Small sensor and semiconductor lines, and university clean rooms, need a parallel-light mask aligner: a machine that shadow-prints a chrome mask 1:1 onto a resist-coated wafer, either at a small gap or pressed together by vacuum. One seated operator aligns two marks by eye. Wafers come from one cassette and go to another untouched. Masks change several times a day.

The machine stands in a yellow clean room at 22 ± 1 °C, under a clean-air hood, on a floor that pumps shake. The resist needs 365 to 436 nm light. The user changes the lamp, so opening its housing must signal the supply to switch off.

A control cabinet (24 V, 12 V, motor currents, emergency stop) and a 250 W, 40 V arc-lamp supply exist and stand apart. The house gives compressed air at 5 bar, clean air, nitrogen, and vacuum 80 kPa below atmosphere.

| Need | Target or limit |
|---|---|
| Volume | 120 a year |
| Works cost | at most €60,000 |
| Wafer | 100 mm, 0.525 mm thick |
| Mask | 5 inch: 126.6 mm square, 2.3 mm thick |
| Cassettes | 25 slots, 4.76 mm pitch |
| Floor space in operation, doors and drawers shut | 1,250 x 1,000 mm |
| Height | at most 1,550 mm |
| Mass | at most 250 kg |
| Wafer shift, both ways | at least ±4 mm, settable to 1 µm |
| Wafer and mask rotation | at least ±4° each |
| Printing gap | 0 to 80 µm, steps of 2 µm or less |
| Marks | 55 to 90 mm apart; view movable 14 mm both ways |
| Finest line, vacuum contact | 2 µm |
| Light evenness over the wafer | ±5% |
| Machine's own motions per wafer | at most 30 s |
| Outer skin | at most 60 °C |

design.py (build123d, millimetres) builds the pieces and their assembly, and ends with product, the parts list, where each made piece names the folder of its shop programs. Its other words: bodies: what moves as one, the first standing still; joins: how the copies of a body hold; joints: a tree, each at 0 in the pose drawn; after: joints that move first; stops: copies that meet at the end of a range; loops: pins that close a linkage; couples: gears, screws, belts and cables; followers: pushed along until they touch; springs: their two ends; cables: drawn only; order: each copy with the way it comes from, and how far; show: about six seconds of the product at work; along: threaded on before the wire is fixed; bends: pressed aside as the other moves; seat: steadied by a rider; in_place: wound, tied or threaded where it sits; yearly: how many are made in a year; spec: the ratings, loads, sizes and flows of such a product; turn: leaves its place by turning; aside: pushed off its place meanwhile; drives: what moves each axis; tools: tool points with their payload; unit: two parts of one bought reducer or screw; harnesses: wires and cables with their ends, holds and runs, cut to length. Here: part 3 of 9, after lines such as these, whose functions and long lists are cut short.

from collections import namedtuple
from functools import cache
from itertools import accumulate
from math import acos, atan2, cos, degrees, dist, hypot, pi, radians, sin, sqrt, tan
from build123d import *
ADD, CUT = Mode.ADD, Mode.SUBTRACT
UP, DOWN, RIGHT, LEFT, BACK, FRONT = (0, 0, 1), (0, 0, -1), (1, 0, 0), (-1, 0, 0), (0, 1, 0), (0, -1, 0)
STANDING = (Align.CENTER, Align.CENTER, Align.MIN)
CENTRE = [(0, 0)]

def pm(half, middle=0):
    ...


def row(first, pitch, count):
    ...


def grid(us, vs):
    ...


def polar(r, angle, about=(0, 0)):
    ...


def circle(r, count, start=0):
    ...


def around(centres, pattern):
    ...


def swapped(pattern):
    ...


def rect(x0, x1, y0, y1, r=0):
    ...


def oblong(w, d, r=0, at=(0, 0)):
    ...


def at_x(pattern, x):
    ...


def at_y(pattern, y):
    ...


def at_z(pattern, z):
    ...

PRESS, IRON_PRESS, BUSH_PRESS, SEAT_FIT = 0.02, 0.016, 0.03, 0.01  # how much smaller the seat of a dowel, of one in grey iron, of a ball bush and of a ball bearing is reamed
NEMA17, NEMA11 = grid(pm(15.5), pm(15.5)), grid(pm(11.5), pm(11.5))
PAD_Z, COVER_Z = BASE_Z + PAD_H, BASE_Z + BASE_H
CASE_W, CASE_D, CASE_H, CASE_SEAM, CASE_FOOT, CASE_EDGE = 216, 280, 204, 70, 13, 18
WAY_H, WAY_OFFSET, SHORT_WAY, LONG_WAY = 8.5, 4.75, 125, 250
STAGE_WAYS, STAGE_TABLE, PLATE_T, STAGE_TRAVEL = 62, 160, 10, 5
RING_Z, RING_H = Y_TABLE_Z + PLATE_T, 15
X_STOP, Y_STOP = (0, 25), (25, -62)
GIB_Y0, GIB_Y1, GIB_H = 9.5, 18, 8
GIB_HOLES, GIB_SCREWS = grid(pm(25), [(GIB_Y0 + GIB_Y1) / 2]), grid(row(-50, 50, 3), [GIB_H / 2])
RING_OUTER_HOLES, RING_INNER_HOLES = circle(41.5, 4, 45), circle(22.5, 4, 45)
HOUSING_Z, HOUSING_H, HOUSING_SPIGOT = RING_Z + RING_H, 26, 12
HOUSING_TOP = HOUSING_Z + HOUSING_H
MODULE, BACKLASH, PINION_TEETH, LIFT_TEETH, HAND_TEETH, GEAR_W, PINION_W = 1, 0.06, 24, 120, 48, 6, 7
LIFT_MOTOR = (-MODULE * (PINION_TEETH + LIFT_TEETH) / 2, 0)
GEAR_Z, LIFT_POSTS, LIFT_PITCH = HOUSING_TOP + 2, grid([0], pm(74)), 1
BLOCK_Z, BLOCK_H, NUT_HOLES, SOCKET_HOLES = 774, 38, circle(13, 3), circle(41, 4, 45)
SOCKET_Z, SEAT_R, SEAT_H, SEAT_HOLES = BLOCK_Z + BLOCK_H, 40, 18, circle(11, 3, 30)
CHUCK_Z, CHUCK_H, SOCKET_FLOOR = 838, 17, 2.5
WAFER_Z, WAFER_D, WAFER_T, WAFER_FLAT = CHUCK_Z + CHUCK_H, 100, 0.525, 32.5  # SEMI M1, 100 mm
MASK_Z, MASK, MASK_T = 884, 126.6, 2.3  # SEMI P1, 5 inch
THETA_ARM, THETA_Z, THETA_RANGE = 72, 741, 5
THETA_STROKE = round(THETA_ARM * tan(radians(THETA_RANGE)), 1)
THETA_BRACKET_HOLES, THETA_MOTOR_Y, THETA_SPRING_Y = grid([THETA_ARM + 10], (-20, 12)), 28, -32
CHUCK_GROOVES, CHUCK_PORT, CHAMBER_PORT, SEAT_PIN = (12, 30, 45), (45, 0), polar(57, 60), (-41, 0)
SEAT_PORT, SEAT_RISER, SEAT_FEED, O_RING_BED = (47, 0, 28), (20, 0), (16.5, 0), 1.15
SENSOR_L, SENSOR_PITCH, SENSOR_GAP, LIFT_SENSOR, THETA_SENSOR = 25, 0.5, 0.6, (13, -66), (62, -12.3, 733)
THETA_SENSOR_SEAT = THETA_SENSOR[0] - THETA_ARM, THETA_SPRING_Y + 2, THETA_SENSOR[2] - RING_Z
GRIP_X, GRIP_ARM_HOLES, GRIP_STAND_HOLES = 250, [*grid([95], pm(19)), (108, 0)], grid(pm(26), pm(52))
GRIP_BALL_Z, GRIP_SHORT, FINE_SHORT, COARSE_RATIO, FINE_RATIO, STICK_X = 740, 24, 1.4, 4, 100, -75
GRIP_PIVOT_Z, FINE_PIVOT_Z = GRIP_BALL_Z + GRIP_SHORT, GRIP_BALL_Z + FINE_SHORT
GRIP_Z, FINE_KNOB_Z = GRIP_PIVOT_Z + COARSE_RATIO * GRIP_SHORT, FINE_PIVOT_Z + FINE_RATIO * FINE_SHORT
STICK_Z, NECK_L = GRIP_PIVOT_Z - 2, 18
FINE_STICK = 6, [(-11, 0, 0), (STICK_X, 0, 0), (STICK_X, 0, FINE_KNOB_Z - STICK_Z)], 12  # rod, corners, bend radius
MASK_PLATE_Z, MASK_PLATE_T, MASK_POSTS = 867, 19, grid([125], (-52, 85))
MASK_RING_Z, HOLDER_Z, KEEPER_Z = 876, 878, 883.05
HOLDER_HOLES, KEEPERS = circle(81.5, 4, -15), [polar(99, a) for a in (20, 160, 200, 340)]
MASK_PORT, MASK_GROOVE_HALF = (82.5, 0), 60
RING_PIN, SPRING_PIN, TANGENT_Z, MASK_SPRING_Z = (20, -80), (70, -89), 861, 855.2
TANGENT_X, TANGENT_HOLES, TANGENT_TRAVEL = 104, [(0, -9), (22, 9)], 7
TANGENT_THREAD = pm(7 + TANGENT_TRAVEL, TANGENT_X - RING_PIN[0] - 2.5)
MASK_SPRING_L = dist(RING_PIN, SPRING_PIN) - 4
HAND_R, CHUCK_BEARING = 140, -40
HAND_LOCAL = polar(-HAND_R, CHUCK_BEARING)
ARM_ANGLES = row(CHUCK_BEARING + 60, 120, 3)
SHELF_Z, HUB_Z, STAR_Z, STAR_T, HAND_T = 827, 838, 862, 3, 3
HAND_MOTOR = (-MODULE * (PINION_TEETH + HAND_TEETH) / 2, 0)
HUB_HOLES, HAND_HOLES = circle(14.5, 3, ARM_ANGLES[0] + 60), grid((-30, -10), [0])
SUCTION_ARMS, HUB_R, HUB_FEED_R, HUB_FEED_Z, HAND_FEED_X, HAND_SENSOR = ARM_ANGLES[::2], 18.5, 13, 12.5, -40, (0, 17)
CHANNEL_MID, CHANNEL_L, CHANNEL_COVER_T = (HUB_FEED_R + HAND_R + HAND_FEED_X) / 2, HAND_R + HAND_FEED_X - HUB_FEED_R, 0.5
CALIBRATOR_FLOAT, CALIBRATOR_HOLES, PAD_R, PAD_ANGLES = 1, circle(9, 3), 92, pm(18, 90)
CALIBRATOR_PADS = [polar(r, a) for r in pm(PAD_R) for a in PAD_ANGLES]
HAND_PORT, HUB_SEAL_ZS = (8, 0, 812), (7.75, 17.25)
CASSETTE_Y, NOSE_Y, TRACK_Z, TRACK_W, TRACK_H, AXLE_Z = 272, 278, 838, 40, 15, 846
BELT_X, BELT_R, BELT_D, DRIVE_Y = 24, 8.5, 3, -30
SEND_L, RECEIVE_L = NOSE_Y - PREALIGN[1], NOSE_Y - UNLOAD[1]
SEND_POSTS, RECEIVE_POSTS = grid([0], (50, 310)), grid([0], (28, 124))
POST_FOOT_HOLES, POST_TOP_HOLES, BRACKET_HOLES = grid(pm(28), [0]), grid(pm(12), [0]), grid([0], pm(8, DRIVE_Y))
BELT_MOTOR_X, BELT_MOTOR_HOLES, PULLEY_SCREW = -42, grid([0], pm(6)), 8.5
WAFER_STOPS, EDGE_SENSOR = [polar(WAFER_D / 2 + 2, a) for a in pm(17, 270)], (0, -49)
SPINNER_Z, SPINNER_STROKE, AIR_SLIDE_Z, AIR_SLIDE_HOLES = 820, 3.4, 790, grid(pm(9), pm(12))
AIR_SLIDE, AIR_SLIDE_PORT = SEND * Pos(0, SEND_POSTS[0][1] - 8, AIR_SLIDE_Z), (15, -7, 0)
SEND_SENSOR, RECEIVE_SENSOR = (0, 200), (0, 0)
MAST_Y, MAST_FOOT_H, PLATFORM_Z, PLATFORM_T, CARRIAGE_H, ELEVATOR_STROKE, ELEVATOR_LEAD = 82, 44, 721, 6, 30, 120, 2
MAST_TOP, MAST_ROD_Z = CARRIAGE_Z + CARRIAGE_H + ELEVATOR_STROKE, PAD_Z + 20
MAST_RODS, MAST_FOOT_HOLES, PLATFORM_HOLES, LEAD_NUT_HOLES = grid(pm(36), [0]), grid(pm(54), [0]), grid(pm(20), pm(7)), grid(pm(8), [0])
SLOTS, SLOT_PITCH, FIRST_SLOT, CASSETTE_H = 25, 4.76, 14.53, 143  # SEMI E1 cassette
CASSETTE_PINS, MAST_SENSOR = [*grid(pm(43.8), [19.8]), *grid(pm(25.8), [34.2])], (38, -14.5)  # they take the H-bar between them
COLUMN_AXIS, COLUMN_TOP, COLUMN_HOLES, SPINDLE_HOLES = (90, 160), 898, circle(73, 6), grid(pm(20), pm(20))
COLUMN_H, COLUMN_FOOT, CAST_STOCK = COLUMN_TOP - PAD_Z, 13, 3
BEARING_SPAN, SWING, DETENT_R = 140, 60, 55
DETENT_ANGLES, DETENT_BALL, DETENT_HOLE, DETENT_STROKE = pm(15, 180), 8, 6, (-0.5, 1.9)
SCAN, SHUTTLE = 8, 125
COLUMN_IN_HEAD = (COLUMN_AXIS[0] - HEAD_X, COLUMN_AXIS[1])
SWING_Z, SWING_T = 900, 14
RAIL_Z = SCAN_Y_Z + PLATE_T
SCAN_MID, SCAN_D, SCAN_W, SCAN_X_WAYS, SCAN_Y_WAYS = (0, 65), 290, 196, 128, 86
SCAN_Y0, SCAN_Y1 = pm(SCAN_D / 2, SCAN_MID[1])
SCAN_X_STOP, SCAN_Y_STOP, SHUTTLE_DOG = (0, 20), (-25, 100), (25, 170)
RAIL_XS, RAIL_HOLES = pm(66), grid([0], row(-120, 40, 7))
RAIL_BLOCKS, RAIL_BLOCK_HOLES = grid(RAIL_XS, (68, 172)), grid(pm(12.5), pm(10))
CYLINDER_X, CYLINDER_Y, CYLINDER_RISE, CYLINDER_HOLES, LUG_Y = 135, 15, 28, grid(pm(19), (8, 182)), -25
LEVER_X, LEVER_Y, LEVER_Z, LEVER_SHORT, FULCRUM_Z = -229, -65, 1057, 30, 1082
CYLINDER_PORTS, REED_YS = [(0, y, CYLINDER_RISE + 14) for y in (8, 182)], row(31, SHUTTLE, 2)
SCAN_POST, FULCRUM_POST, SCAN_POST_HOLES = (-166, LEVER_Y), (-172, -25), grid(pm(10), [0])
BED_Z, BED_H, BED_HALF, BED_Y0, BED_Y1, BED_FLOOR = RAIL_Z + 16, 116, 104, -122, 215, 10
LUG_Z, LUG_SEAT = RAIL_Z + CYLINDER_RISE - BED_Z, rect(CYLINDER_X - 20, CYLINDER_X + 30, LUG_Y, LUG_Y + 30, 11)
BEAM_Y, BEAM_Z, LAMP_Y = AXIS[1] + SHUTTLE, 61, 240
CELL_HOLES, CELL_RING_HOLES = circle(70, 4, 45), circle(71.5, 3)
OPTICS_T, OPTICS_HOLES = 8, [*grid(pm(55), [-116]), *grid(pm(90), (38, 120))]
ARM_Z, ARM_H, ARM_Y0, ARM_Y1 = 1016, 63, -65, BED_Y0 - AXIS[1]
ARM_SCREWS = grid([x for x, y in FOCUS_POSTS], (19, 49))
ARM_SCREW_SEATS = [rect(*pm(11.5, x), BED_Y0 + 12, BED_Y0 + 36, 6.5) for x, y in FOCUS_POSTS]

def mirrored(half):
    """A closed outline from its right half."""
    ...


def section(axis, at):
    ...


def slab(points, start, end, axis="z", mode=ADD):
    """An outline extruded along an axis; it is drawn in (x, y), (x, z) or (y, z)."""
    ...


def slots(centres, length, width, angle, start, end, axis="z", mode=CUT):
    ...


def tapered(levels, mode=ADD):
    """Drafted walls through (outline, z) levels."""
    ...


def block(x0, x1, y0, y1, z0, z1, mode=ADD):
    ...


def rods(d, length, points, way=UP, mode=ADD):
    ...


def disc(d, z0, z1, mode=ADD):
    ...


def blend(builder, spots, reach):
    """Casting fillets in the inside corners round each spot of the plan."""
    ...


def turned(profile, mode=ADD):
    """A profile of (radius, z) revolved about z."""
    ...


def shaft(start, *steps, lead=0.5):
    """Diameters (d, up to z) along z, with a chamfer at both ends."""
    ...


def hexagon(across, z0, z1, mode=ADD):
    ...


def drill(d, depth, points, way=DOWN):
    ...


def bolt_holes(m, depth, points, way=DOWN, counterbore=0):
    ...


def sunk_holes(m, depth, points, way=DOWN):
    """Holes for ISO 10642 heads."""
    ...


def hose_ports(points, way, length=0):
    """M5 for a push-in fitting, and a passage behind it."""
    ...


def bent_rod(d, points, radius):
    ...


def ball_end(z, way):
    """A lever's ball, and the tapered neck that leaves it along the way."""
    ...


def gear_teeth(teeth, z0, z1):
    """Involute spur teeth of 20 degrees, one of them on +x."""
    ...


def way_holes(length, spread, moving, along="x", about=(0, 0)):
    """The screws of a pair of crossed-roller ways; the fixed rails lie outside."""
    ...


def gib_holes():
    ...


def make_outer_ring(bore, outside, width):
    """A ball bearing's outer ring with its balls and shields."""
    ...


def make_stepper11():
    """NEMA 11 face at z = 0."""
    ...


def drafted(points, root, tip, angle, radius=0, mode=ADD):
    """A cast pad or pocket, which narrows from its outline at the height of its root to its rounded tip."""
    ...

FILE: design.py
@cache
def make_case_handle():
    with BuildPart() as p:
        left, right = pm(78)
        for x in (left, right):
            slab(oblong(18, 30, 4, (x, 0)), -1, 20)
        bent_rod(12, [(left, 0, 12), (left, 55, 12), (right, 55, 12), (right, 0, 12)], 14)
    return p.part


@cache
def make_case_foot():
    with BuildPart() as p:
        turned([(0, -CASE_FOOT), (13, -CASE_FOOT), (15, 1), (0, 1)])
    return p.part


# ---------------------------------------------------------------- alignment stage
@cache
def make_way_gib():
    """Its three set screws preload the rollers."""
    with BuildPart() as p:
        block(*pm(SHORT_WAY / 2), GIB_Y0, GIB_Y1, 0, GIB_H)
        bolt_holes(3, GIB_H, at_z(GIB_HOLES, GIB_H), counterbore=3.2)
        drill(4, GIB_Y1 - GIB_Y0, at_y(GIB_SCREWS, GIB_Y1), FRONT)
    return p.part


@cache
def make_x_table():
    with BuildPart() as p:
        slab(oblong(STAGE_TABLE, STAGE_TABLE, 6), 0, PLATE_T)
        bolt_holes(4, PLATE_T, at_z(way_holes(SHORT_WAY, STAGE_WAYS, True), PLATE_T), counterbore=4.5)
        drill(3, PLATE_T, at_z(way_holes(SHORT_WAY, STAGE_WAYS, False, "y") + swapped(gib_holes()), PLATE_T))
        slots([X_STOP], 2 * STAGE_TRAVEL + 6, 8, 0, 0, PLATE_T)
        drill(6 - IRON_PRESS, PLATE_T, at_z([Y_STOP], PLATE_T))
    return p.part


@cache
def make_y_table():
    with BuildPart() as p:
        half = STAGE_TABLE / 2
        slab([(-half, -half, 6), (half, -half, 6), (half, -38, 6), (116, -14, 6), (116, 14, 6), (half, 38, 6), (half, half, 6), (-half, half, 6)], 0, PLATE_T)
        bolt_holes(4, PLATE_T, at_z(way_holes(SHORT_WAY, STAGE_WAYS, True, "y"), PLATE_T), counterbore=4.5)
        slots([Y_STOP], 2 * STAGE_TRAVEL + 6, 8, 90, 0, PLATE_T)
        disc(70, 0, PLATE_T, CUT)
        drill(4, PLATE_T, at_z(RING_OUTER_HOLES + THETA_BRACKET_HOLES, PLATE_T))
        drill(6, PLATE_T, at_z(GRIP_ARM_HOLES, PLATE_T))
    return p.part


@cache
def make_theta_outer_ring():
    with BuildPart() as p:
        turned([(32.1, 0), (47.5, 0), (47.5, RING_H), (32.1, RING_H), (32.1, 10.5), (35.1, 7.5), (32.1, 4.5)])
        bolt_holes(4, RING_H, at_z(RING_OUTER_HOLES, RING_H), counterbore=4.5)
    return p.part


@cache
def make_theta_inner_ring():
    with BuildPart() as p:
        turned([(17.5, 0), (32.06, 0), (32.06, 4.5), (35.06, 7.5), (32.06, 10.5), (32.06, RING_H), (17.5, RING_H)])
        drill(4, RING_H, at_z(RING_INNER_HOLES, RING_H))
    return p.part


@cache
def make_lift_housing():
    """The theta table: it carries the screw's bearings, the motor, the guide posts and the tangent arm."""
    with BuildPart() as p:
        h = HOUSING_H
        slab([(80, -6), (80, 6), (44, 6, 6), (40, 30, 10), (11, 85, 8), (-11, 85, 8), (-40, 25, 10), (-93, 25, 3), (-93, -25, 3), (-40, -25, 10), (-11, -85, 8), (11, -85, 8), (40, -30, 10), (44, -6, 6)], 1, h)
        disc(58, 0, 1)
        disc(34.97, -HOUSING_SPIGOT, 0)
        disc(14, -HOUSING_SPIGOT, h, CUT)
        drill(16 - SEAT_FIT, 10, [(0, 0, h)])
        drill(16 - SEAT_FIT, 10, [(0, 0, -HOUSING_SPIGOT)], UP)
        block(-100, LIFT_MOTOR[0] + 22, -30, 30, 0, h - 4, CUT)
        drill(22.1, 4, at_z([LIFT_MOTOR], h))
        sunk_holes(3, 4, at_z(around([LIFT_MOTOR], NEMA17), h))
        bolt_holes(4, h, at_z(RING_INNER_HOLES, h), counterbore=9)
        drill(10, h, at_z(LIFT_POSTS, h))
        drill(5, 6, at_z([LIFT_SENSOR], h))
        drill(7.5, h - 6, at_z([LIFT_SENSOR], 0), UP)
        drill(10.5, 2, [(THETA_ARM, -6, THETA_Z - HOUSING_Z)], BACK)
    return p.part


@cache
def make_feed_screw():
    """M8 x 1 for the preload nut, the journal, the collar at z = 0, the gear's seat, and M10 x 1."""
    with BuildPart() as p:
        shaft(-HOUSING_H - HOUSING_SPIGOT - 6, (8, 0), (10.4, 1), (14, 2), (9.98, 15), (10, SOCKET_Z - HOUSING_TOP))
        block(4.5, 6, -5, 5, 8.5, 14.5, CUT)
    return p.part


@cache
def make_lift_gear():
    with BuildPart() as p:
        gear_teeth(LIFT_TEETH, 0, GEAR_W)
        disc(18, GEAR_W, 13)
        disc(10, 0, 13, CUT)
        drill(3, 5, [(9, 0, 9.5)], LEFT)
        drill(26, GEAR_W, at_z(circle(35, 6, 30), GEAR_W))
    return p.part


@cache
def make_pinion():
    with BuildPart() as p:
        gear_teeth(PINION_TEETH, 0, PINION_W)
        disc(14, PINION_W, 13)
        disc(5, 0, 13, CUT)
        drill(3, 5.5, [(7, 0, 10)], LEFT)
    return p.part


@cache
def make_lift_post():
    with BuildPart() as p:
        shaft(0, (10.03, HOUSING_H - 1), (9.97, 106))
    return p.part


@cache
def make_lift_block():
    with BuildPart() as p:
        slab([(17, -88, 12), (47, -22, 30), (47, 22, 30), (17, 88, 12), (-17, 88, 12), (-47, 22, 30), (-47, -22, 30), (-17, -88, 12)], 0, BLOCK_H)
        drill(19 - BUSH_PRESS, BLOCK_H, at_z(LIFT_POSTS, BLOCK_H))
        disc(18, 0, BLOCK_H, CUT)
        drill(3, 10, at_z(NUT_HOLES, 0), UP)
        drill(4, 12, at_z(SOCKET_HOLES, BLOCK_H))
        hose_ports([SEAT_PORT], LEFT, 28)
        drill(2, BLOCK_H - SEAT_PORT[2], at_z([SEAT_RISER], BLOCK_H))
        drill(15, O_RING_BED, at_z([SEAT_RISER], BLOCK_H))
    return p.part


@cache
def make_lift_nut():
    with BuildPart() as p:
        shaft(-4, (34, 0), (17.97, 18))
        disc(10, -4, 18, CUT)
        bolt_holes(3, 4, at_z(NUT_HOLES, 0))
    return p.part


@cache
def make_socket():
    """Vacuum under the seat locks its tilt; clean air floats it."""
    with BuildPart() as p:
        shaft(0, (92, 5), (72, 18))
        with Locations((0, 0, WAFER_Z - SOCKET_Z)):
            Sphere(SEAT_R + 0.02, mode=CUT)
        disc(40, SOCKET_FLOOR, 10, CUT)
        disc(14, 0, 1, CUT)
        drill(2, 3, at_z([SEAT_FEED], 3))
        drill(6 - PRESS, 5, at_z([SEAT_PIN], 5))
        bolt_holes(4, 5, at_z(SOCKET_HOLES, 5))
    return p.part


@cache
def make_seat():
    """A slice of a sphere whose centre lies in the wafer."""
    with BuildPart() as p:
        with Locations((0, 0, CHUCK_H)):
            Sphere(SEAT_R)
        disc(70, -SEAT_H, 0, Mode.INTERSECT)
        disc(11.97, 0, 2)
        bolt_holes(3, SEAT_H, at_z(SEAT_HOLES, -SEAT_H), UP, counterbore=8)
    return p.part


@cache
def make_chuck():
    """One port serves the grooves under the wafer, the other the chamber inside the seal."""
    with BuildPart() as p:
        shaft(0, (138, 7), (102, CHUCK_H), lead=0.3)
        turned(rect(63, 67, 5, 7), CUT)
        for r in CHUCK_GROOVES:
            turned(rect(*pm(1, r), CHUCK_H - 0.5, CHUCK_H), CUT)
        slots(CENTRE, 2 * CHUCK_GROOVES[-1] + 1, 2, 0, CHUCK_H - 0.5, CHUCK_H)
        hose_ports(at_z([CHUCK_PORT, CHAMBER_PORT], 0), UP)
        drill(1.5, CHUCK_H, at_z([CHUCK_PORT], 0), UP)
        disc(12, 0, 2.5, CUT)
        drill(3, 10, at_z(SEAT_HOLES, 0), UP)
        drill(7, 3.5, at_z([SEAT_PIN], 0), UP)
    return p.part


@cache
def make_chamber_seal():
    """Its foot is squeezed 17% in the groove; at contact the mask holder presses the lip down by 0.8."""
    with BuildPart() as p:
        turned([(62.6, 0), (67.4, 0), (67.4, 2.5), (64.4, 3, 0.6), (66.4, 7.3), (65.2, 7.3), (62.6, 3, 2)])
    return p.part


@cache
def make_wafer():
    with BuildPart() as p:
        disc(WAFER_D, 0, WAFER_T)
        block(-30, 30, -60, -sqrt(WAFER_D**2 - WAFER_FLAT**2) / 2, 0, 1, CUT)
    return p.part


@cache
def make_theta_bracket():
    with BuildPart() as p:
        z = THETA_Z - RING_Z
        slab([(THETA_SPRING_Y - 4, 0), (THETA_MOTOR_Y, 0), (THETA_MOTOR_Y, z + 14.5), (THETA_MOTOR_Y - 6, z + 14.5), (THETA_MOTOR_Y - 6, 8, 4.5),
              (THETA_SPRING_Y + 2, 8, 4.5), (THETA_SPRING_Y + 2, z + 8), (THETA_SPRING_Y - 4, z + 8)], *pm(15), "x")
        bolt_holes(4, 8, at_z(around([(-THETA_ARM, 0)], THETA_BRACKET_HOLES), 8))
        drill(22.1, 2.5, [(0, THETA_MOTOR_Y, z)], FRONT)
        drill(11, 6, [(0, THETA_MOTOR_Y, z)], FRONT)
        bolt_holes(2.5, 6, at_y(around([(0, z)], NEMA11), THETA_MOTOR_Y), FRONT)
        drill(10.5, 2, [(0, THETA_SPRING_Y + 2, z)], FRONT)
        drill(5, 6, [THETA_SENSOR_SEAT], FRONT)
    return p.part


@cache
def make_theta_actuator():
    with BuildPart() as p:
        add(make_stepper11())
        disc(9, *pm(THETA_STROKE + 1, -15), CUT)
    return p.part


@cache
def make_theta_rod():
    with BuildPart() as p:
        tip = THETA_MOTOR_Y - 6
        turned([(0, -24), (2.5, -24), (2.5, -16), (4.4, -16), (4.4, -14), (2.5, -14), (2.5, tip, 2.3), (0, tip)])
    return p.part


@cache
def make_theta_spring():
    with BuildPart() as p:
        turned(rect(4, 5, 0, -4 - THETA_SPRING_Y))
    return p.part


@cache
def make_mask_spring():
    with BuildPart() as p:
        turned(rect(1.9, 2.7, 0, MASK_SPRING_L))
    return p.part


@cache
def make_grip_arm():
    with BuildPart() as p:
        slab([(89, -26, 3), (101, -26, 6), (130, -12, 20), (GRIP_X + 12, -12, 4), (GRIP_X + 12, 12, 4), (130, 12, 20), (101, 26, 6), (89, 26, 3)], 0, 8)
        bolt_holes(6, 8, at_z(GRIP_ARM_HOLES, 8))
        drill(8, 8, [(GRIP_X, 0, 8)])
    return p.part


@cache
def make_grip_cup():
    with BuildPart() as p:
        top = GRIP_BALL_Z + 3 - RING_Z
        shaft(0, (8.03, 8), (12, top), lead=0.3)
        drill(8, 9, [(0, 0, top)])
    return p.part


@cache
def make_grip_stand():
    with BuildPart() as p:
        top = FINE_PIVOT_Z + 10 - PAD_Z
        slab(mirrored([(32, top - 22), (32, 0), (60, 0), (60, 10), (42, 10), (42, top)]), -36, 36, "x")
        drill(55 - 2 * PRESS, 20, [(0, 0, top)])
        drill(50, 22, [(0, 0, top)])
        bolt_holes(5, 10, at_z(GRIP_STAND_HOLES, 10))
    return p.part


@cache
def make_fine_sleeve():
    """It rocks about z = 0, just over the grip's ball, and carries the grip's pivot; its flange stops on the race before the stick meets the deck."""
    with BuildPart() as p:
        pivot = GRIP_PIVOT_Z - FINE_PIVOT_Z
        turned([(14, -12.5), (17.51, -12.5), (17.51, 12.5), (26, 12.5), (26, 15.5), (21, 15.5, 0.5), (21, pivot + 4), (8 - PRESS / 2, pivot + 4), (8 - PRESS / 2, pivot - 2.5), (7.2, pivot - 2.5), (8, 15), (14, 13)])
        drill(6.05, 11, [(-21, 0, STICK_Z - FINE_PIVOT_Z)], RIGHT)
    return p.part


@cache
def make_fine_stick():
    with BuildPart() as p:
        bent_rod(*FINE_STICK)
    return p.part


@cache
def make_fine_knob():
    with BuildPart() as p:
        turned([(0, -9), (4.5, -9), (6, 6, 3), (0, 6)])
        disc(6, -9, 2.5, CUT)
    return p.part


@cache
def make_grip_stem():
    with BuildPart() as p:
        shaft(-GRIP_SHORT, (4, NECK_L - GRIP_SHORT), (8.01, 4), (9.5, GRIP_Z - GRIP_PIVOT_Z - 8), (8, GRIP_Z - GRIP_PIVOT_Z + 8))
        ball_end(-GRIP_SHORT, UP)
    return p.part


@cache
def make_grip():
    with BuildPart() as p:
        turned([(0, -8), (27, -8), (27, -15), (31, -15), (31, 15, 5), (0, 15)])
        disc(8, -8, 10.5, CUT)
    return p.part


@cache
def make_mask_post():
    with BuildPart() as p:
        h = MASK_PLATE_Z - PAD_Z
        shaft(0, (28, h))
        drill(8, 20, [(0, 0, 0)], UP)
        drill(6, 18, [(0, 0, h)])
    return p.part


@cache
def make_mask_plate():
    with BuildPart() as p:
        t = MASK_PLATE_T
        slab([(-148, -100, 4), (120, -100, 8), (148, -66, 8), (148, 108, 4), (-148, 108, 4)], 0, t)
        chamfer(p.edges().group_by(Axis.Z)[-1], 1)
        disc(176, 0, t, CUT)
        disc(188, MASK_RING_Z - MASK_PLATE_Z, t, CUT)
        drill(18, MASK_PLATE_Z + t - KEEPER_Z, at_z(KEEPERS, t))
        drill(3, 13, at_z(KEEPERS, t))
        bolt_holes(6, t, at_z([*MASK_POSTS, HAND_LOCAL], t), counterbore=7)
        drill(3, 9, at_z(around([(TANGENT_X, RING_PIN[1])], TANGENT_HOLES), 0), UP)
        drill(3 - PRESS, 6, at_z([SPRING_PIN], 0), UP)
    return p.part


@cache
def make_mask_ring():
    with BuildPart() as p:
        seat = HOLDER_Z - MASK_RING_Z
        turned([(78, -8.5), (87.9, -8.5), (87.9, 0), (93.5, 0), (93.5, 7), (86, 7), (86, seat), (78, seat)])
        drill(3, 9, at_z(HOLDER_HOLES, seat))
        hose_ports(at_z([MASK_PORT], -8.5), UP, 8.5 + seat)
        drill(5 - PRESS, 5.5, at_z([RING_PIN], -8.5), UP)
    return p.part


@cache
def make_ring_keeper():
    with BuildPart() as p:
        shaft(0, (16, 2.8), lead=0.3)
        sunk_holes(3, 2.8, [(0, 0, 2.8)])
    return p.part


@cache
def make_mask_holder():
    """Nest for a 5-inch mask; the vacuum groove follows the mask's edge, and a screw set in sealant plugs its cross hole."""
    with BuildPart() as p:
        floor = MASK_Z - HOLDER_Z
        disc(171.9, 0, floor + 1.5)
        block(*pm(MASK / 2 + 0.35), *pm(MASK / 2 + 0.35), floor, floor + 2, CUT)
        for side, mode in ((1, CUT), (-1, ADD)):
            slab(rect(*pm(MASK_GROOVE_HALF + side), *pm(MASK_GROOVE_HALF + side), 12 + side), floor - 1, floor, mode=mode)
        disc(114, 0, floor, CUT)
        drill(1.5, floor - 3, [(MASK_GROOVE_HALF, 0, floor)])
        drill(2.5, 26.5, [(85.95, 0, 3)], LEFT)
        drill(3, 4.5, [(85.95, 0, 3)], LEFT)
        drill(2, 3, [(80.5, 0, 0)], UP)
        slots([(81.75, 0)], 5, 3, 0, 0, 0.6)
        sunk_holes(3, floor + 1.5, at_z(HOLDER_HOLES, floor + 1.5))
    return p.part


@cache
def make_mask():
    with BuildPart() as p:
        block(*pm(MASK / 2), *pm(MASK / 2), 0, MASK_T)
    return p.part


@cache
def make_tangent_block():
    """Nut of the tangent screw; the plain bore carries the overhanging knob."""
    with BuildPart() as p:
        slab([(-7, -13, 2), (20, -13, 2), (29, -7, 2), (29, 13, 2), (-7, 13, 2)], -13, 0)
        bolt_holes(3, 13, at_z(TANGENT_HOLES, -13), UP, counterbore=3.5)
        for d, depth in ((6, 36), (9, 22)):
            drill(d, depth, [(29, 0, TANGENT_Z - MASK_PLATE_Z)], LEFT)
    return p.part


@cache
def make_tangent_screw():
    """The tip is at z = 0; a clip and a shoulder end the M6 thread's travel; the head is knurled."""
    with BuildPart() as p:
        start, end = TANGENT_THREAD
        shaft(0, (4.5, start - 0.62), (3.2, start + 0.03), (6, end), (8.96, 144), (17, 180))
    return p.part


# ---------------------------------------------------------------- feeder
@cache
def make_hand_post():
    """Vacuum rises through it to the hub; the mask plate's screw, set in sealant, closes the bore."""
    with BuildPart() as p:
        top = MASK_PLATE_Z - PAD_Z
        shaft(0, (20, SHELF_Z - PAD_Z), (15.97, HUB_Z - 1 - PAD_Z), (14.5, HUB_Z + 1 - PAD_Z), (12, top))
        drill(8, 20, [(0, 0, 0)], UP)
        drill(6, 18, [(0, 0, top)])
        x, y, z = HAND_PORT
        block(x, 11, -8, 8, *pm(9, z - PAD_Z), CUT)
        drill(5, MASK_PLATE_Z - z + 4, [(0, 0, top)])
        drill(5, x, [(x, y, z - PAD_Z)], LEFT)
        drill(2, 6, [(6, 0, HUB_Z + HUB_FEED_Z - PAD_Z)], LEFT)
    return p.part


@cache
def make_hand_shelf():
    with BuildPart() as p:
        slab(rect(HAND_MOTOR[0] - 22, 16, -22, 22, 4), 0, 8)
        disc(16, 0, 8, CUT)
        drill(22.1, 8, at_z([HAND_MOTOR], 8))
        sunk_holes(3, 8, at_z(around([HAND_MOTOR], NEMA17), 8))
        drill(4, 9, [(16, 0, 4)], LEFT)
        drill(5, 8, at_z([HAND_SENSOR], 8))
    return p.part


@cache
def make_hand_hub():
    """Between two O-rings it takes the vacuum from the post, and leads it up to the star; screws set in sealant plug the cross holes."""
    with BuildPart() as p:
        h = STAR_Z - HUB_Z
        gear_teeth(HAND_TEETH, 0, GEAR_W)
        disc(2 * HUB_R, GEAR_W, h)
        disc(13, 0, h, CUT)
        for d, depth in ((21 - SEAT_FIT, 5), (19, 5.5), (14.5, 7.5)):
            drill(d, depth + 1, [(0, 0, 0)], UP)
            drill(d, depth, [(0, 0, h)])
        drill(3, 9, at_z(HUB_HOLES, h))
        drill(6, 2, at_z([HAND_SENSOR], 0), UP)
        with Locations(*[Rot(0, 0, a) for a in SUCTION_ARMS]):
            drill(2.5, HUB_R - 6, [(HUB_R, 0, HUB_FEED_Z)], LEFT)
            drill(3, 4.5, [(HUB_R, 0, HUB_FEED_Z)], LEFT)
            drill(1.5, h - HUB_FEED_Z, [(HUB_FEED_R, 0, h)])
    return p.part


@cache
def make_hand_spacer():
    """Lapped to length at assembly, it takes the play out of the hub's bearings."""
    with BuildPart() as p:
        turned(rect(6.05, 7.4, 0, MASK_PLATE_Z - STAR_Z))
    return p.part


@cache
def make_hand_star():
    with BuildPart() as p:
        arms = [[(tip, -half, 5), (tip, half, 5), (*polar(20, 60), 20)] for tip, half in ((HAND_R, 8), (HAND_R + 15, 13), (HAND_R, 8))]
        slab([(*polar(hypot(x, y), a + degrees(atan2(y, x))), r) for a, arm in zip(ARM_ANGLES, arms) for x, y, r in arm], 0, STAR_T)
        with Locations(Rot(0, 0, ARM_ANGLES[1]) * Pos(HAND_R, 0, 0)):
            block(-55, 20, -20, 20, 0, CALIBRATOR_FLOAT, CUT)
            drill(4.2, STAR_T, at_z(CALIBRATOR_HOLES, STAR_T))
        disc(19, 0, STAR_T, CUT)
        sunk_holes(3, STAR_T, at_z(HUB_HOLES + [polar(HAND_R + x, a) for a in SUCTION_ARMS for x, y in HAND_HOLES], STAR_T))
        for a in SUCTION_ARMS:
            slots([polar(CHANNEL_MID, a)], CHANNEL_L + 5.2, 5.2, a, STAR_T - CHANNEL_COVER_T, STAR_T)
            slots([polar(CHANNEL_MID, a)], CHANNEL_L + 2, 2, a, 1.3, STAR_T)
            drill(1.5, STAR_T, at_z([polar(r, a) for r in pm(CHANNEL_L / 2, CHANNEL_MID)], STAR_T))
    return p.part


@cache
def make_channel_cover():
    with BuildPart() as p:
        slots(CENTRE, CHANNEL_L + 5, 5, 0, 0, CHANNEL_COVER_T, mode=ADD)
    return p.part


@cache
def make_wafer_hand():
    """Only its rim touches the wafer; the room within is evacuated, and the leak at the wafer's flat keeps the pull to 2 to 5 N."""
    with BuildPart() as p:
        disc(104, 0, HAND_T)
        disc(96, 0, 0.6, CUT)
        drill(1.5, HAND_T, [(HAND_FEED_X, 0, HAND_T)])
        drill(3, HAND_T, at_z(HAND_HOLES, HAND_T))
    return p.part


@cache
def make_calibrator():
    """It hangs loose on the star. The rising wafer lifts it until its pads bear under the mask plate, and so comes parallel to the mask."""
    with BuildPart() as p:
        disc(104, 0, HAND_T)
        for angle in PAD_ANGLES:
            slots(CENTRE, 2 * PAD_R + 12, 12, angle, 0, HAND_T, mode=ADD)
        fillet([e for e in p.edges().filter_by(Axis.Z) if 30 < abs(e.center().Y) < 60], 5.5)
        disc(90, 0, 0.3, CUT)
        drill(24, HAND_T, at_z(circle(30, 4, 45), HAND_T))
        drill(3, HAND_T, at_z(CALIBRATOR_HOLES, HAND_T))
        drill(5, HAND_T, at_z(CALIBRATOR_PADS, HAND_T))
    return p.part


@cache
def make_calibrator_pad():
    """It swings in 0.3 under the mask plate; the four are lapped level at assembly."""
    with BuildPart() as p:
        shaft(0.2 - HAND_T, (5.03, 0), (8, MASK_PLATE_Z - STAR_Z - 0.3), lead=0.3)
    return p.part


@cache
def make_shoulder_screw():
    with BuildPart() as p:
        shaft(-2.7, (3, 0), (4, STAR_T), (7, STAR_T + 1.2), lead=0.3)
        hexagon(2, STAR_T - 0.8, STAR_T + 1.2, CUT)
    return p.part


@cache
def make_track_post():
    with BuildPart() as p:
        h = TRACK_Z - PAD_Z
        slab(mirrored([(35, 0), (35, 10), (19, 10, 4.2), (19, h)]), -8, 8, "y")
        bolt_holes(5, 10, at_z(POST_FOOT_HOLES, 10))
        drill(4, 12, at_z(POST_TOP_HOLES, h))
        bolt_holes(3, 16, at_y(around([(0, AIR_SLIDE_Z - PAD_Z)], AIR_SLIDE_HOLES), 8), FRONT)
    return p.part


def track_beam(front, length, posts):
    slab(rect(*pm(TRACK_W / 2), front, length + 8, 2), 0, TRACK_H)
    axles = grid((DRIVE_Y, length), [AXLE_Z - TRACK_Z])
    drill(9, TRACK_W, at_x(axles, TRACK_W / 2), LEFT)  # one reamed bore for both F684 bearings
    drill(11, 1, at_x(axles, TRACK_W / 2), LEFT)
    drill(11, 1, at_x(axles, -TRACK_W / 2), RIGHT)
    bolt_holes(4, TRACK_H, at_z(around(posts, POST_TOP_HOLES), TRACK_H), counterbore=7)
    drill(3, 9, at_z(BRACKET_HOLES, 0), UP)


@cache
def make_send_track():
    with BuildPart() as p:
        track_beam(-60, SEND_L, SEND_POSTS)
        disc(30, 0, TRACK_H, CUT)
        drill(4, 10, at_z(WAFER_STOPS, TRACK_H))
        drill(6, TRACK_H, at_z([EDGE_SENSOR, SEND_SENSOR], TRACK_H))
    return p.part


@cache
def make_receive_track():
    with BuildPart() as p:
        track_beam(DRIVE_Y - 13, RECEIVE_L, RECEIVE_POSTS)
        drill(6, TRACK_H, at_z([RECEIVE_SENSOR], TRACK_H))
    return p.part


@cache
def make_flanged_ring():
    """F684 ball bearing: the outer ring with its balls and shields."""
    with BuildPart() as p:
        add(make_outer_ring(5.7, 9, 4))
        turned(rect(4.5, 10.3 / 2, 0, 1))
    return p.part


@cache
def make_axle():
    with BuildPart() as p:
        shaft(-BELT_X - 3, (4, BELT_X + 3), lead=0.3)
    return p.part


def sheave(hub):
    """The groove's middle is at z = 0, the bearing's side at -z."""
    root = BELT_R - BELT_D / 2
    turned([(1.99, -4), (2.7, -4), (2.7, -3), (9.3, -3), (9.3, -1.7), (root, -1.7, 1.2), (root, 1.7, 1.2), (9.3, 1.7), (9.3, 3), *([(6, 3), (6, 3 + hub)] if hub else []), (1.99, 3 + hub)])


@cache
def make_pulley():
    with BuildPart() as p:
        sheave(0)
    return p.part


@cache
def make_drive_pulley():
    with BuildPart() as p:
        sheave(9)
        drill(3, 6, [(6, 0, PULLEY_SCREW)], LEFT)
    return p.part


@cache
def make_belt(span):
    with BuildPart() as p:
        with BuildLine(Plane.YZ) as path:
            Line((0, BELT_R), (span, BELT_R))
            ThreePointArc((span, BELT_R), (span + BELT_R, 0), (span, -BELT_R))
            Line((span, -BELT_R), (0, -BELT_R))
            ThreePointArc((0, -BELT_R), (-BELT_R, 0), (0, BELT_R))
        with BuildSketch(Plane((0, 0, BELT_R), z_dir=BACK)):
            Circle(BELT_D / 2)
        sweep(path=path.wire())
    return p.part


@cache
def make_belt_motor_bracket():
    with BuildPart() as p:
        z = AXLE_Z - TRACK_Z
        slab([(6, 0), (6, -8), (BELT_MOTOR_X, -8), (BELT_MOTOR_X, z + 8), (BELT_MOTOR_X + 3, z + 8), (BELT_MOTOR_X + 3, -4), (-6, -4), (-6, 0)], *pm(12, DRIVE_Y), "y")
        drill(6.1, 3, [(BELT_MOTOR_X, DRIVE_Y, z)], RIGHT)
        bolt_holes(2, 3, [(BELT_MOTOR_X, DRIVE_Y + y, z) for x, y in BELT_MOTOR_HOLES], RIGHT)
        bolt_holes(3, 8, at_z(BRACKET_HOLES, 0))
    return p.part


@cache
def make_belt_motor():
    with BuildPart() as p:
        shaft(-42, (16, 0), (6, 1.5), lead=0.3)
        disc(4.1, -12, 1.5, CUT)
        drill(2, 4, at_z(BELT_MOTOR_HOLES, 0))
    return p.part


@cache
def make_wafer_stop():
    """Its foot is knurled."""
    with BuildPart() as p:
        shaft(0, (4.04, 14.5), lead=0.3)
    return p.part


@cache
def make_edge_sensor():
    with BuildPart() as p:
        shaft(-30, (8, -15), (6, 0), lead=0.3)
    return p.part


@cache
def make_air_slide():
    """Its back lies at y = 0; the lips stop the table."""
    with BuildPart() as p:
        block(-15, 15, -14, 0, -25, 25 + SPINNER_STROKE)
        for z in (-25, 22 + SPINNER_STROKE):
            block(-15, 15, -18, -14, z, z + 3)
        slab(mirrored([(2.5, -14), (4.5, -10)]), -22, 22 + SPINNER_STROKE, mode=CUT)
        drill(3, 6, at_y(AIR_SLIDE_HOLES, 0), FRONT)
        drill(5, 5, [AIR_SLIDE_PORT], LEFT)
    return p.part


@cache
def make_air_slide_table():
    with BuildPart() as p:
        block(-15, 15, -20, -14.05, -22, 22)
        slab(mirrored([(2.4, -14.05), (4.4, -10.05)]), -22, 22)
        drill(3, 5.5, at_y(AIR_SLIDE_HOLES, -20), BACK)
    return p.part


@cache
def make_spinner_bracket():
    with BuildPart() as p:
        z, back = AIR_SLIDE_Z - SPINNER_Z, SEND_POSTS[0][1] - 28
        slab([(-15, 0), (back - 4, 0), (back - 4, z - 20), (back, z - 20), (back, 4), (-15, 4)], -15, 15, "x")
        disc(22.1, 0, 4, CUT)
        bolt_holes(2.5, 4, at_z(NEMA11, 4))
        bolt_holes(3, 4, at_y(around([(0, z)], AIR_SLIDE_HOLES), back), FRONT)
    return p.part


@cache
def make_spinner_motor():
    """The rotary union on its back leads into the hollow shaft."""
    with BuildPart() as p:
        add(make_stepper11())
        turned(rect(2.5, 8, -40, -32.1))
        turned(rect(4, 8, -33, -31))
    return p.part


@cache
def make_spinner_pad():
    with BuildPart() as p:
        top = WAFER_Z - SPINNER_Z
        shaft(8, (10, top - 4), (28, top), lead=0.3)
        turned([(0, 8), (2.49, 8), (2.49, 20), (0, 20.9)], CUT)
        disc(2, 8, top, CUT)
        disc(22, top - 0.3, top, CUT)
    return p.part

@cache
def make_mast_foot():
    with BuildPart() as p:
        h = MAST_FOOT_H
        slab(mirrored([(22, h - 6), (22, 0), (61, 0), (61, 10), (45, 10), (45, h)]), -21, 21, "y")
        bolt_holes(5, 10, at_z(MAST_FOOT_HOLES, 10))
        disc(22.1, 0, h, CUT)
        sunk_holes(3, 6, at_z(NEMA17, h))
        drill(8, PAD_Z + h - MAST_ROD_Z, at_z(MAST_RODS, h))
        slab(rect(28, 70, -10, h - 10, 4.2), -21, -8, "y", CUT)
        drill(5, 10, at_z([MAST_SENSOR], h))
    return p.part


@cache
def make_mast_rod():
    with BuildPart() as p:
        h = MAST_TOP - MAST_ROD_Z
        shaft(0, (8.02, PAD_Z + MAST_FOOT_H - MAST_ROD_Z), (7.97, h))
        drill(4, 12, [(0, 0, h)])
    return p.part


@cache
def make_mast_cap():
    with BuildPart() as p:
        slab(oblong(90, 20, 4), 0, 6)
        sunk_holes(4, 6, at_z(MAST_RODS, 6))
        disc(9, 0, 6, CUT)
    return p.part


@cache
def make_lead_nut():
    with BuildPart() as p:
        shaft(-11, (10, 0), (22, 3.5), lead=0.3)
        disc(8.05, -11, 3.5, CUT)
        bolt_holes(3, 3.5, at_z(LEAD_NUT_HOLES, 3.5))
    return p.part


@cache
def make_elevator_carriage():
    with BuildPart() as p:
        h = CARRIAGE_H
        slab(oblong(96, 28, 4), 0, h)
        drill(15 - BUSH_PRESS, h, at_z(MAST_RODS, h))
        disc(10.2, 0, h, CUT)
        disc(23, h - 7, h, CUT)
        drill(3, 16, at_z(LEAD_NUT_HOLES, h))
        drill(4, 12, at_z(PLATFORM_HOLES, 0), UP)
    return p.part


@cache
def make_platform():
    """Forked, to pass the track's nose."""
    with BuildPart() as p:
        slab(mirrored([(31, 19, 4), (31, -40, 4), (61, -40, 4), (61, 60, 4), (48, 68, 4), (48, MAST_Y + 14, 4)]), 0, PLATFORM_T)
        drill(10, PLATFORM_T, at_z(around([(0, MAST_Y)], MAST_RODS + CENTRE), PLATFORM_T))
        sunk_holes(4, PLATFORM_T, at_z(around([(0, MAST_Y)], PLATFORM_HOLES), 0), UP)
        drill(4 - PRESS, PLATFORM_T, at_z(CASSETTE_PINS, PLATFORM_T))
    return p.part


@cache
def make_cassette():
    """25 slots; it stands on its H-bar end."""
    with BuildPart() as p:
        slab(mirrored([(57, -35), (57, 30), (36, 56)]), 0, CASSETTE_H)
        for r, z0, z1 in [(46, 5, CASSETTE_H - 4), *[(51.2, *pm(0.85, z)) for z in row(FIRST_SLOT, SLOT_PITCH, SLOTS)]]:
            slab(mirrored([(r, -36), (r, 0.414 * r), (0.414 * r, r)]), z0, z1, mode=CUT)
        block(-28, 28, 32, 57, 0, CASSETTE_H - 4, CUT)
        block(-46, 46, -36, 22, 0, 5, CUT)
    return p.part


# ---------------------------------------------------------------- column, scan stage and shuttle
@cache
def column_casting():
    with BuildPart() as p:
        h, s = COLUMN_H, CAST_STOCK
        turned([(0, -2 * s), (84 + s, -2 * s), (84 + s, COLUMN_FOOT + 2), (44, 24, 8), (44, h - 19, 8), (65, h - 14), (65, h + 2 * s), (0, h + 2 * s)])
        slab([(0, -s - 1), (90, 1 - s), (90, h + s - 1), (0, h + s + 1), (-90, h + s - 1), (-90, 1 - s)], -90, 90, "y", Mode.INTERSECT)
        add(column_core(), mode=CUT)
    return p.part


@cache
def column_core():
    with BuildPart() as p:
        h, low = COLUMN_H, COLUMN_H - BEARING_SPAN
        turned([(0, -48), (36, -40), (36, low - 7), (31, low - 2), (31, low + 22), (36, low + 30), (36, h - 30), (31, h - 22), (31, h + 40), (0, h + 47)])
    return p.part


@cache
def make_column():
    with BuildPart() as p:
        h = COLUMN_H
        add(column_casting())
        disc(168, 0, h, Mode.INTERSECT)
        disc(68, 0, h - BEARING_SPAN + 15, CUT)
        disc(68 - PRESS, h - 15, h, CUT)  # M7 seat of the locating 6008 bearing; the lower one floats
        turned(rect(66, 90, COLUMN_FOOT, 22), CUT)
        bolt_holes(8, COLUMN_FOOT, at_z(COLUMN_HOLES, COLUMN_FOOT))
        with BuildSketch(section("z", h)):
            SlotArc(Edge.make_circle(DETENT_R, start_angle=-89, end_angle=SWING - 91), 9.92)
        extrude(amount=-6, mode=CUT)
        drill(DETENT_HOLE, 3, at_z([polar(DETENT_R, a + swung) for a in DETENT_ANGLES for swung in (0, SWING)], h))
    return p.part


@cache
def make_spindle():
    """The shoulder at z = 0 stands on the upper bearing; M40 x 1.5 at the lower end."""
    with BuildPart() as p:
        shaft(-BEARING_SPAN - 12, (40, 0), (48, 1), (79.95, 9), lead=1)
        disc(24, -BEARING_SPAN - 12, 9, CUT)
        drill(6, 9, at_z(SPINDLE_HOLES, 9))
    return p.part


@cache
def make_lock_nut():
    with BuildPart() as p:
        turned([(20, -9), (29, -9), (29, -2), (24, 0), (20, 0)])
        with PolarLocations(29, 4):
            block(-2.5, 2.5, -3, 3, -9, 0, CUT)
    return p.part


@cache
def make_swing_table():
    with BuildPart() as p:
        t, left, (x, y) = SWING_T, -SCAN_W / 2, FULCRUM_POST
        slab([(x - 26, SCAN_Y0, 6), (156, SCAN_Y0, 6), (156, SCAN_Y1, 30), (left, SCAN_Y1, 6), (left, y + 14, 10), (x - 26, y + 14, 6)], 0, t)
        drill(80, COLUMN_TOP + 9 - SWING_Z, at_z([COLUMN_IN_HEAD], 0), UP)
        drill(24, t, at_z([COLUMN_IN_HEAD], t))
        sunk_holes(6, t, at_z(around([COLUMN_IN_HEAD], SPINDLE_HOLES), t))
        drill(3, t, at_z(way_holes(SHORT_WAY, SCAN_X_WAYS, False, "x", SCAN_MID), t))
        drill(6 - PRESS, t, at_z([SCAN_X_STOP], t))
        drill(8 - PRESS, t, at_z([polar(DETENT_R, -90, COLUMN_IN_HEAD)], t))
        drill(12, t, at_z([polar(DETENT_R, a, COLUMN_IN_HEAD) for a in DETENT_ANGLES], t))
        bolt_holes(5, t, at_z(around([FULCRUM_POST], SCAN_POST_HOLES), 0), UP, counterbore=6)
    return p.part


@cache
def make_ball_plunger():
    """Two of them hold the head with 9 N m; 20 N at the handle swings it."""
    with BuildPart() as p:
        shaft(-2, (12, 20))
        disc(DETENT_BALL + 0.06, -2, 6, CUT)
        disc(9.1, 6 + DETENT_STROKE[0], 8 + DETENT_STROKE[1], CUT)
        hexagon(6, 15, 20, CUT)
    return p.part


@cache
def make_plunger_nose():
    with BuildPart() as p:
        Sphere(DETENT_BALL / 2, arc_size2=0, align=None)
        disc(DETENT_BALL, 0, 6)
        disc(9, 6, 8)
    return p.part


@cache
def make_scan_x_plate():
    with BuildPart() as p:
        slab(oblong(SCAN_W, SCAN_D, 6, SCAN_MID), 0, PLATE_T)
        bolt_holes(4, PLATE_T, at_z(way_holes(SHORT_WAY, SCAN_X_WAYS, True, "x", SCAN_MID), PLATE_T), counterbore=4.5)
        drill(3, PLATE_T, at_z(way_holes(LONG_WAY, SCAN_Y_WAYS, False, "y", SCAN_MID), PLATE_T))
        slots(around([SCAN_X_STOP], [(-SCAN, 0)]), 2 * SCAN + 6, 8, 0, 0, PLATE_T)
        drill(6 - PRESS, PLATE_T, at_z([SCAN_Y_STOP], PLATE_T))
    return p.part


@cache
def make_scan_y_plate():
    with BuildPart() as p:
        t, left, (x, y) = PLATE_T, -SCAN_W / 2, SCAN_POST
        slab([(x - 18, SCAN_Y0, 4), (160, SCAN_Y0, 6), (160, SCAN_Y1, 6), (left, SCAN_Y1, 6), (left, y + 15, 10), (x - 18, y + 15, 4)], 0, t)
        bolt_holes(4, t, at_z(way_holes(LONG_WAY, SCAN_Y_WAYS, True, "y", SCAN_MID), t), counterbore=4.5)
        slots([SCAN_Y_STOP], 2 * SCAN + 6, 8, 90, 0, t)
        slots(around([SHUTTLE_DOG], [(0, -SHUTTLE / 2)]), SHUTTLE + 8, 10, 90, 0, t)
        drill(3, t, at_z(around(grid(RAIL_XS, [SCAN_MID[1]]), RAIL_HOLES), t))
        drill(5, t, at_z(around([(CYLINDER_X, CYLINDER_Y)], CYLINDER_HOLES), t))
        bolt_holes(5, t, at_z(around([SCAN_POST], SCAN_POST_HOLES), t))
    return p.part


@cache
def make_shuttle_rail():
    with BuildPart() as p:
        slab(mirrored([(7.5, 0), (7.5, 5.5), (6.3, 7), (7.5, 8.5), (7.5, 10)]), *pm(SCAN_D / 2), "y")
        bolt_holes(3, 10, at_z(RAIL_HOLES, 10), counterbore=4.5)
    return p.part


@cache
def make_rail_block():
    with BuildPart() as p:
        slab(mirrored([(7.53, 10.05), (7.53, 8.5), (6.33, 7), (7.53, 5.5), (7.53, 4), (16, 4), (16, 16)]), -21, 21, "y")
        drill(3, 5, at_z(RAIL_BLOCK_HOLES, 16))
    return p.part


@cache
def make_shuttle_cylinder():
    """ISO 6432, 20 bore, on its feet; the rod leaves at y = 0."""
    with BuildPart() as p:
        rods(22, 190, [(0, 0, CYLINDER_RISE)], BACK)
        for y in (0, 174):
            slab(mirrored([(25, 0), (25, 4), (13.5, 4), (13.5, CYLINDER_RISE + 14, 12)]), y, y + 16, "y")
        for y in REED_YS:
            block(10, 15, *pm(10, y), CYLINDER_RISE - 5, CYLINDER_RISE)
        drill(5, 6, CYLINDER_PORTS)
        drill(8.1, 20, [(0, 0, CYLINDER_RISE)], BACK)
        drill(20, SHUTTLE + 22, [(0, 20, CYLINDER_RISE)], BACK)
        bolt_holes(5, 4, at_z(CYLINDER_HOLES, 4))
    return p.part


@cache
def make_shuttle_rod():
    with BuildPart() as p:
        shaft(LUG_Y - CYLINDER_Y - 16, (8, SHUTTLE + 21), (19.9, SHUTTLE + 41))
    return p.part


@cache
def make_scan_post():
    with BuildPart() as p:
        x, z = LEVER_X - SCAN_POST[0], LEVER_Z - RAIL_Z
        slab([(-18, 0), (18, 0), (18, z + 4, 3), (x - 20, z + 4, 2), (x - 20, z - 22, 2), (-18, z - 22, 5.5)], -14, 14, "y")
        drill(16 - PRESS, 6.5, [(x, 0, z + 4)])
        drill(14.6, 9, [(x, 0, z + 4)])
        drill(24, 17.5, [(x, 0, z - 22)], UP)
        drill(5, 14, at_z(SCAN_POST_HOLES, 0), UP)
        drill(10, 28, [(x + 31, -14, z - 9)], BACK)
    return p.part


@cache
def make_fulcrum_post():
    with BuildPart() as p:
        h = FULCRUM_Z - SWING_Z - SWING_T
        slab(oblong(40, 20, 2), 0, h)
        drill(5, 14, at_z(SCAN_POST_HOLES, 0), UP)
        drill(4, 12, at_z(SCAN_POST_HOLES, h))
    return p.part


@cache
def make_fulcrum_arm():
    with BuildPart() as p:
        x, y = LEVER_X + SCAN - FULCRUM_POST[0], LEVER_Y - FULCRUM_POST[1]
        slab([(20, 10, 2), (-20, 10, 2), (x - 24, y + 10, 6), (x - 24, y - 12, 6), (20, y - 12, 6)], 0, 8)
        sunk_holes(4, 8, at_z(SCAN_POST_HOLES, 8))
        drill(8, 8, [(x, y, 8)])
    return p.part


@cache
def make_scan_stem():
    with BuildPart() as p:
        shaft(-70, (8, -48), (9, -4), (8.01, LEVER_SHORT - NECK_L), (4, LEVER_SHORT))
        ball_end(LEVER_SHORT, DOWN)
    return p.part


@cache
def make_scan_handle():
    with BuildPart() as p:
        turned([(0, -126), (11, -126, 4), (11, -48, 3), (0, -48)])
        drill(8, 26, [(0, 0, -48)])
    return p.part


# ---------------------------------------------------------------- illuminator
def bed_outline(inset, r):
    return rect(*pm(BED_HALF - inset), BED_Y0 + inset, BED_Y1 - inset, r)


@cache
def bed_casting():
    """A flat-backed tub, with stock on its sole, rim and pads."""
    with BuildPart() as p:
        s, top = CAST_STOCK, BED_H + CAST_STOCK
        tapered([(bed_outline(0, 5), -s), (bed_outline(2.3, 5), top)])
        drafted(bed_outline(7, 10), top, BED_FLOOR, 2.5, 4, CUT)
        for at in OPTICS_HOLES[2:]:
            tapered([(oblong(22, 18, 3, at), 0), (oblong(17, 13, 1, at), top)])
        blend(p, OPTICS_HOLES[2:], 16)
        with Locations((0, BEAM_Y, BED_FLOOR)):
            Cone(75, 75 - s, s, align=STANDING)
        for x in pm(72):
            tapered([(rect(*pm(26.5, x), BED_Y0 - 5, BED_Y0 + 18, 3), -s), (rect(*pm(24, x), BED_Y0 - 2.5, BED_Y0 + 14.5, 3), top)])
        blend(p, grid(pm(72), [BED_Y0 + 25]), 31)
        tapered([(rect(BED_HALF - 6, CYLINDER_X + 13, LUG_Y - 20.6, LUG_Y + 3, 2), -s), (rect(BED_HALF - 6, CYLINDER_X + 12, LUG_Y - 20, LUG_Y + 2.4, 2), 2 * LUG_Z)])
    return p.part


@cache
def make_head_bed():
    with BuildPart() as p:
        add(bed_casting())
        block(-200, 200, BED_Y0, 300, 0, BED_H, Mode.INTERSECT)
        drill(151, BED_H, [(0, BEAM_Y, BED_FLOOR)], UP)
        for seat in ARM_SCREW_SEATS:
            slab(seat, BED_H / 2, BED_H, mode=CUT)
        slab(LUG_SEAT, 0, 2 * LUG_Z, mode=CUT)
        drill(8, 22, [(CYLINDER_X, LUG_Y, LUG_Z)], FRONT)
        drill(130, BED_FLOOR, [(0, BEAM_Y, BED_FLOOR)])
        bolt_holes(3, BED_FLOOR, at_z(around([(0, BEAM_Y)], CELL_HOLES), BED_FLOOR))
        bolt_holes(3, BED_FLOOR, at_z(around(RAIL_BLOCKS, RAIL_BLOCK_HOLES), BED_FLOOR), counterbore=2)
        drill(8 - PRESS, BED_FLOOR, at_z([SHUTTLE_DOG], BED_FLOOR))
        drill(4, 12, at_z(OPTICS_HOLES, BED_H))
        bolt_holes(6, 12, at_y(around([(0, ARM_Z - BED_Z)], ARM_SCREWS), BED_Y0), BACK)
    return p.part


@cache
def make_collimator_cell():
    with BuildPart() as p:
        turned([(65, 0), (75, 0), (75, 17), (68.05, 17), (68.05, 10), (65, 10)])
        drill(3, 8, at_z(CELL_HOLES, 0), UP)
        drill(3, 8, at_z(CELL_RING_HOLES, 17))
    return p.part


@cache
def make_lens(d, edge, middle):
    """Plano-convex, its flat at z = 0."""
    with BuildPart() as p:
        with BuildSketch(Plane.XZ):
            with BuildLine():
                Polyline((0, middle), (0, 0), (d / 2, 0), (d / 2, edge), (0.48 * d, edge))
                TangentArc((0, middle), (0.48 * d, edge), tangent=(1, 0))
            make_face()
        revolve(axis=Axis.Z)
    return p.part
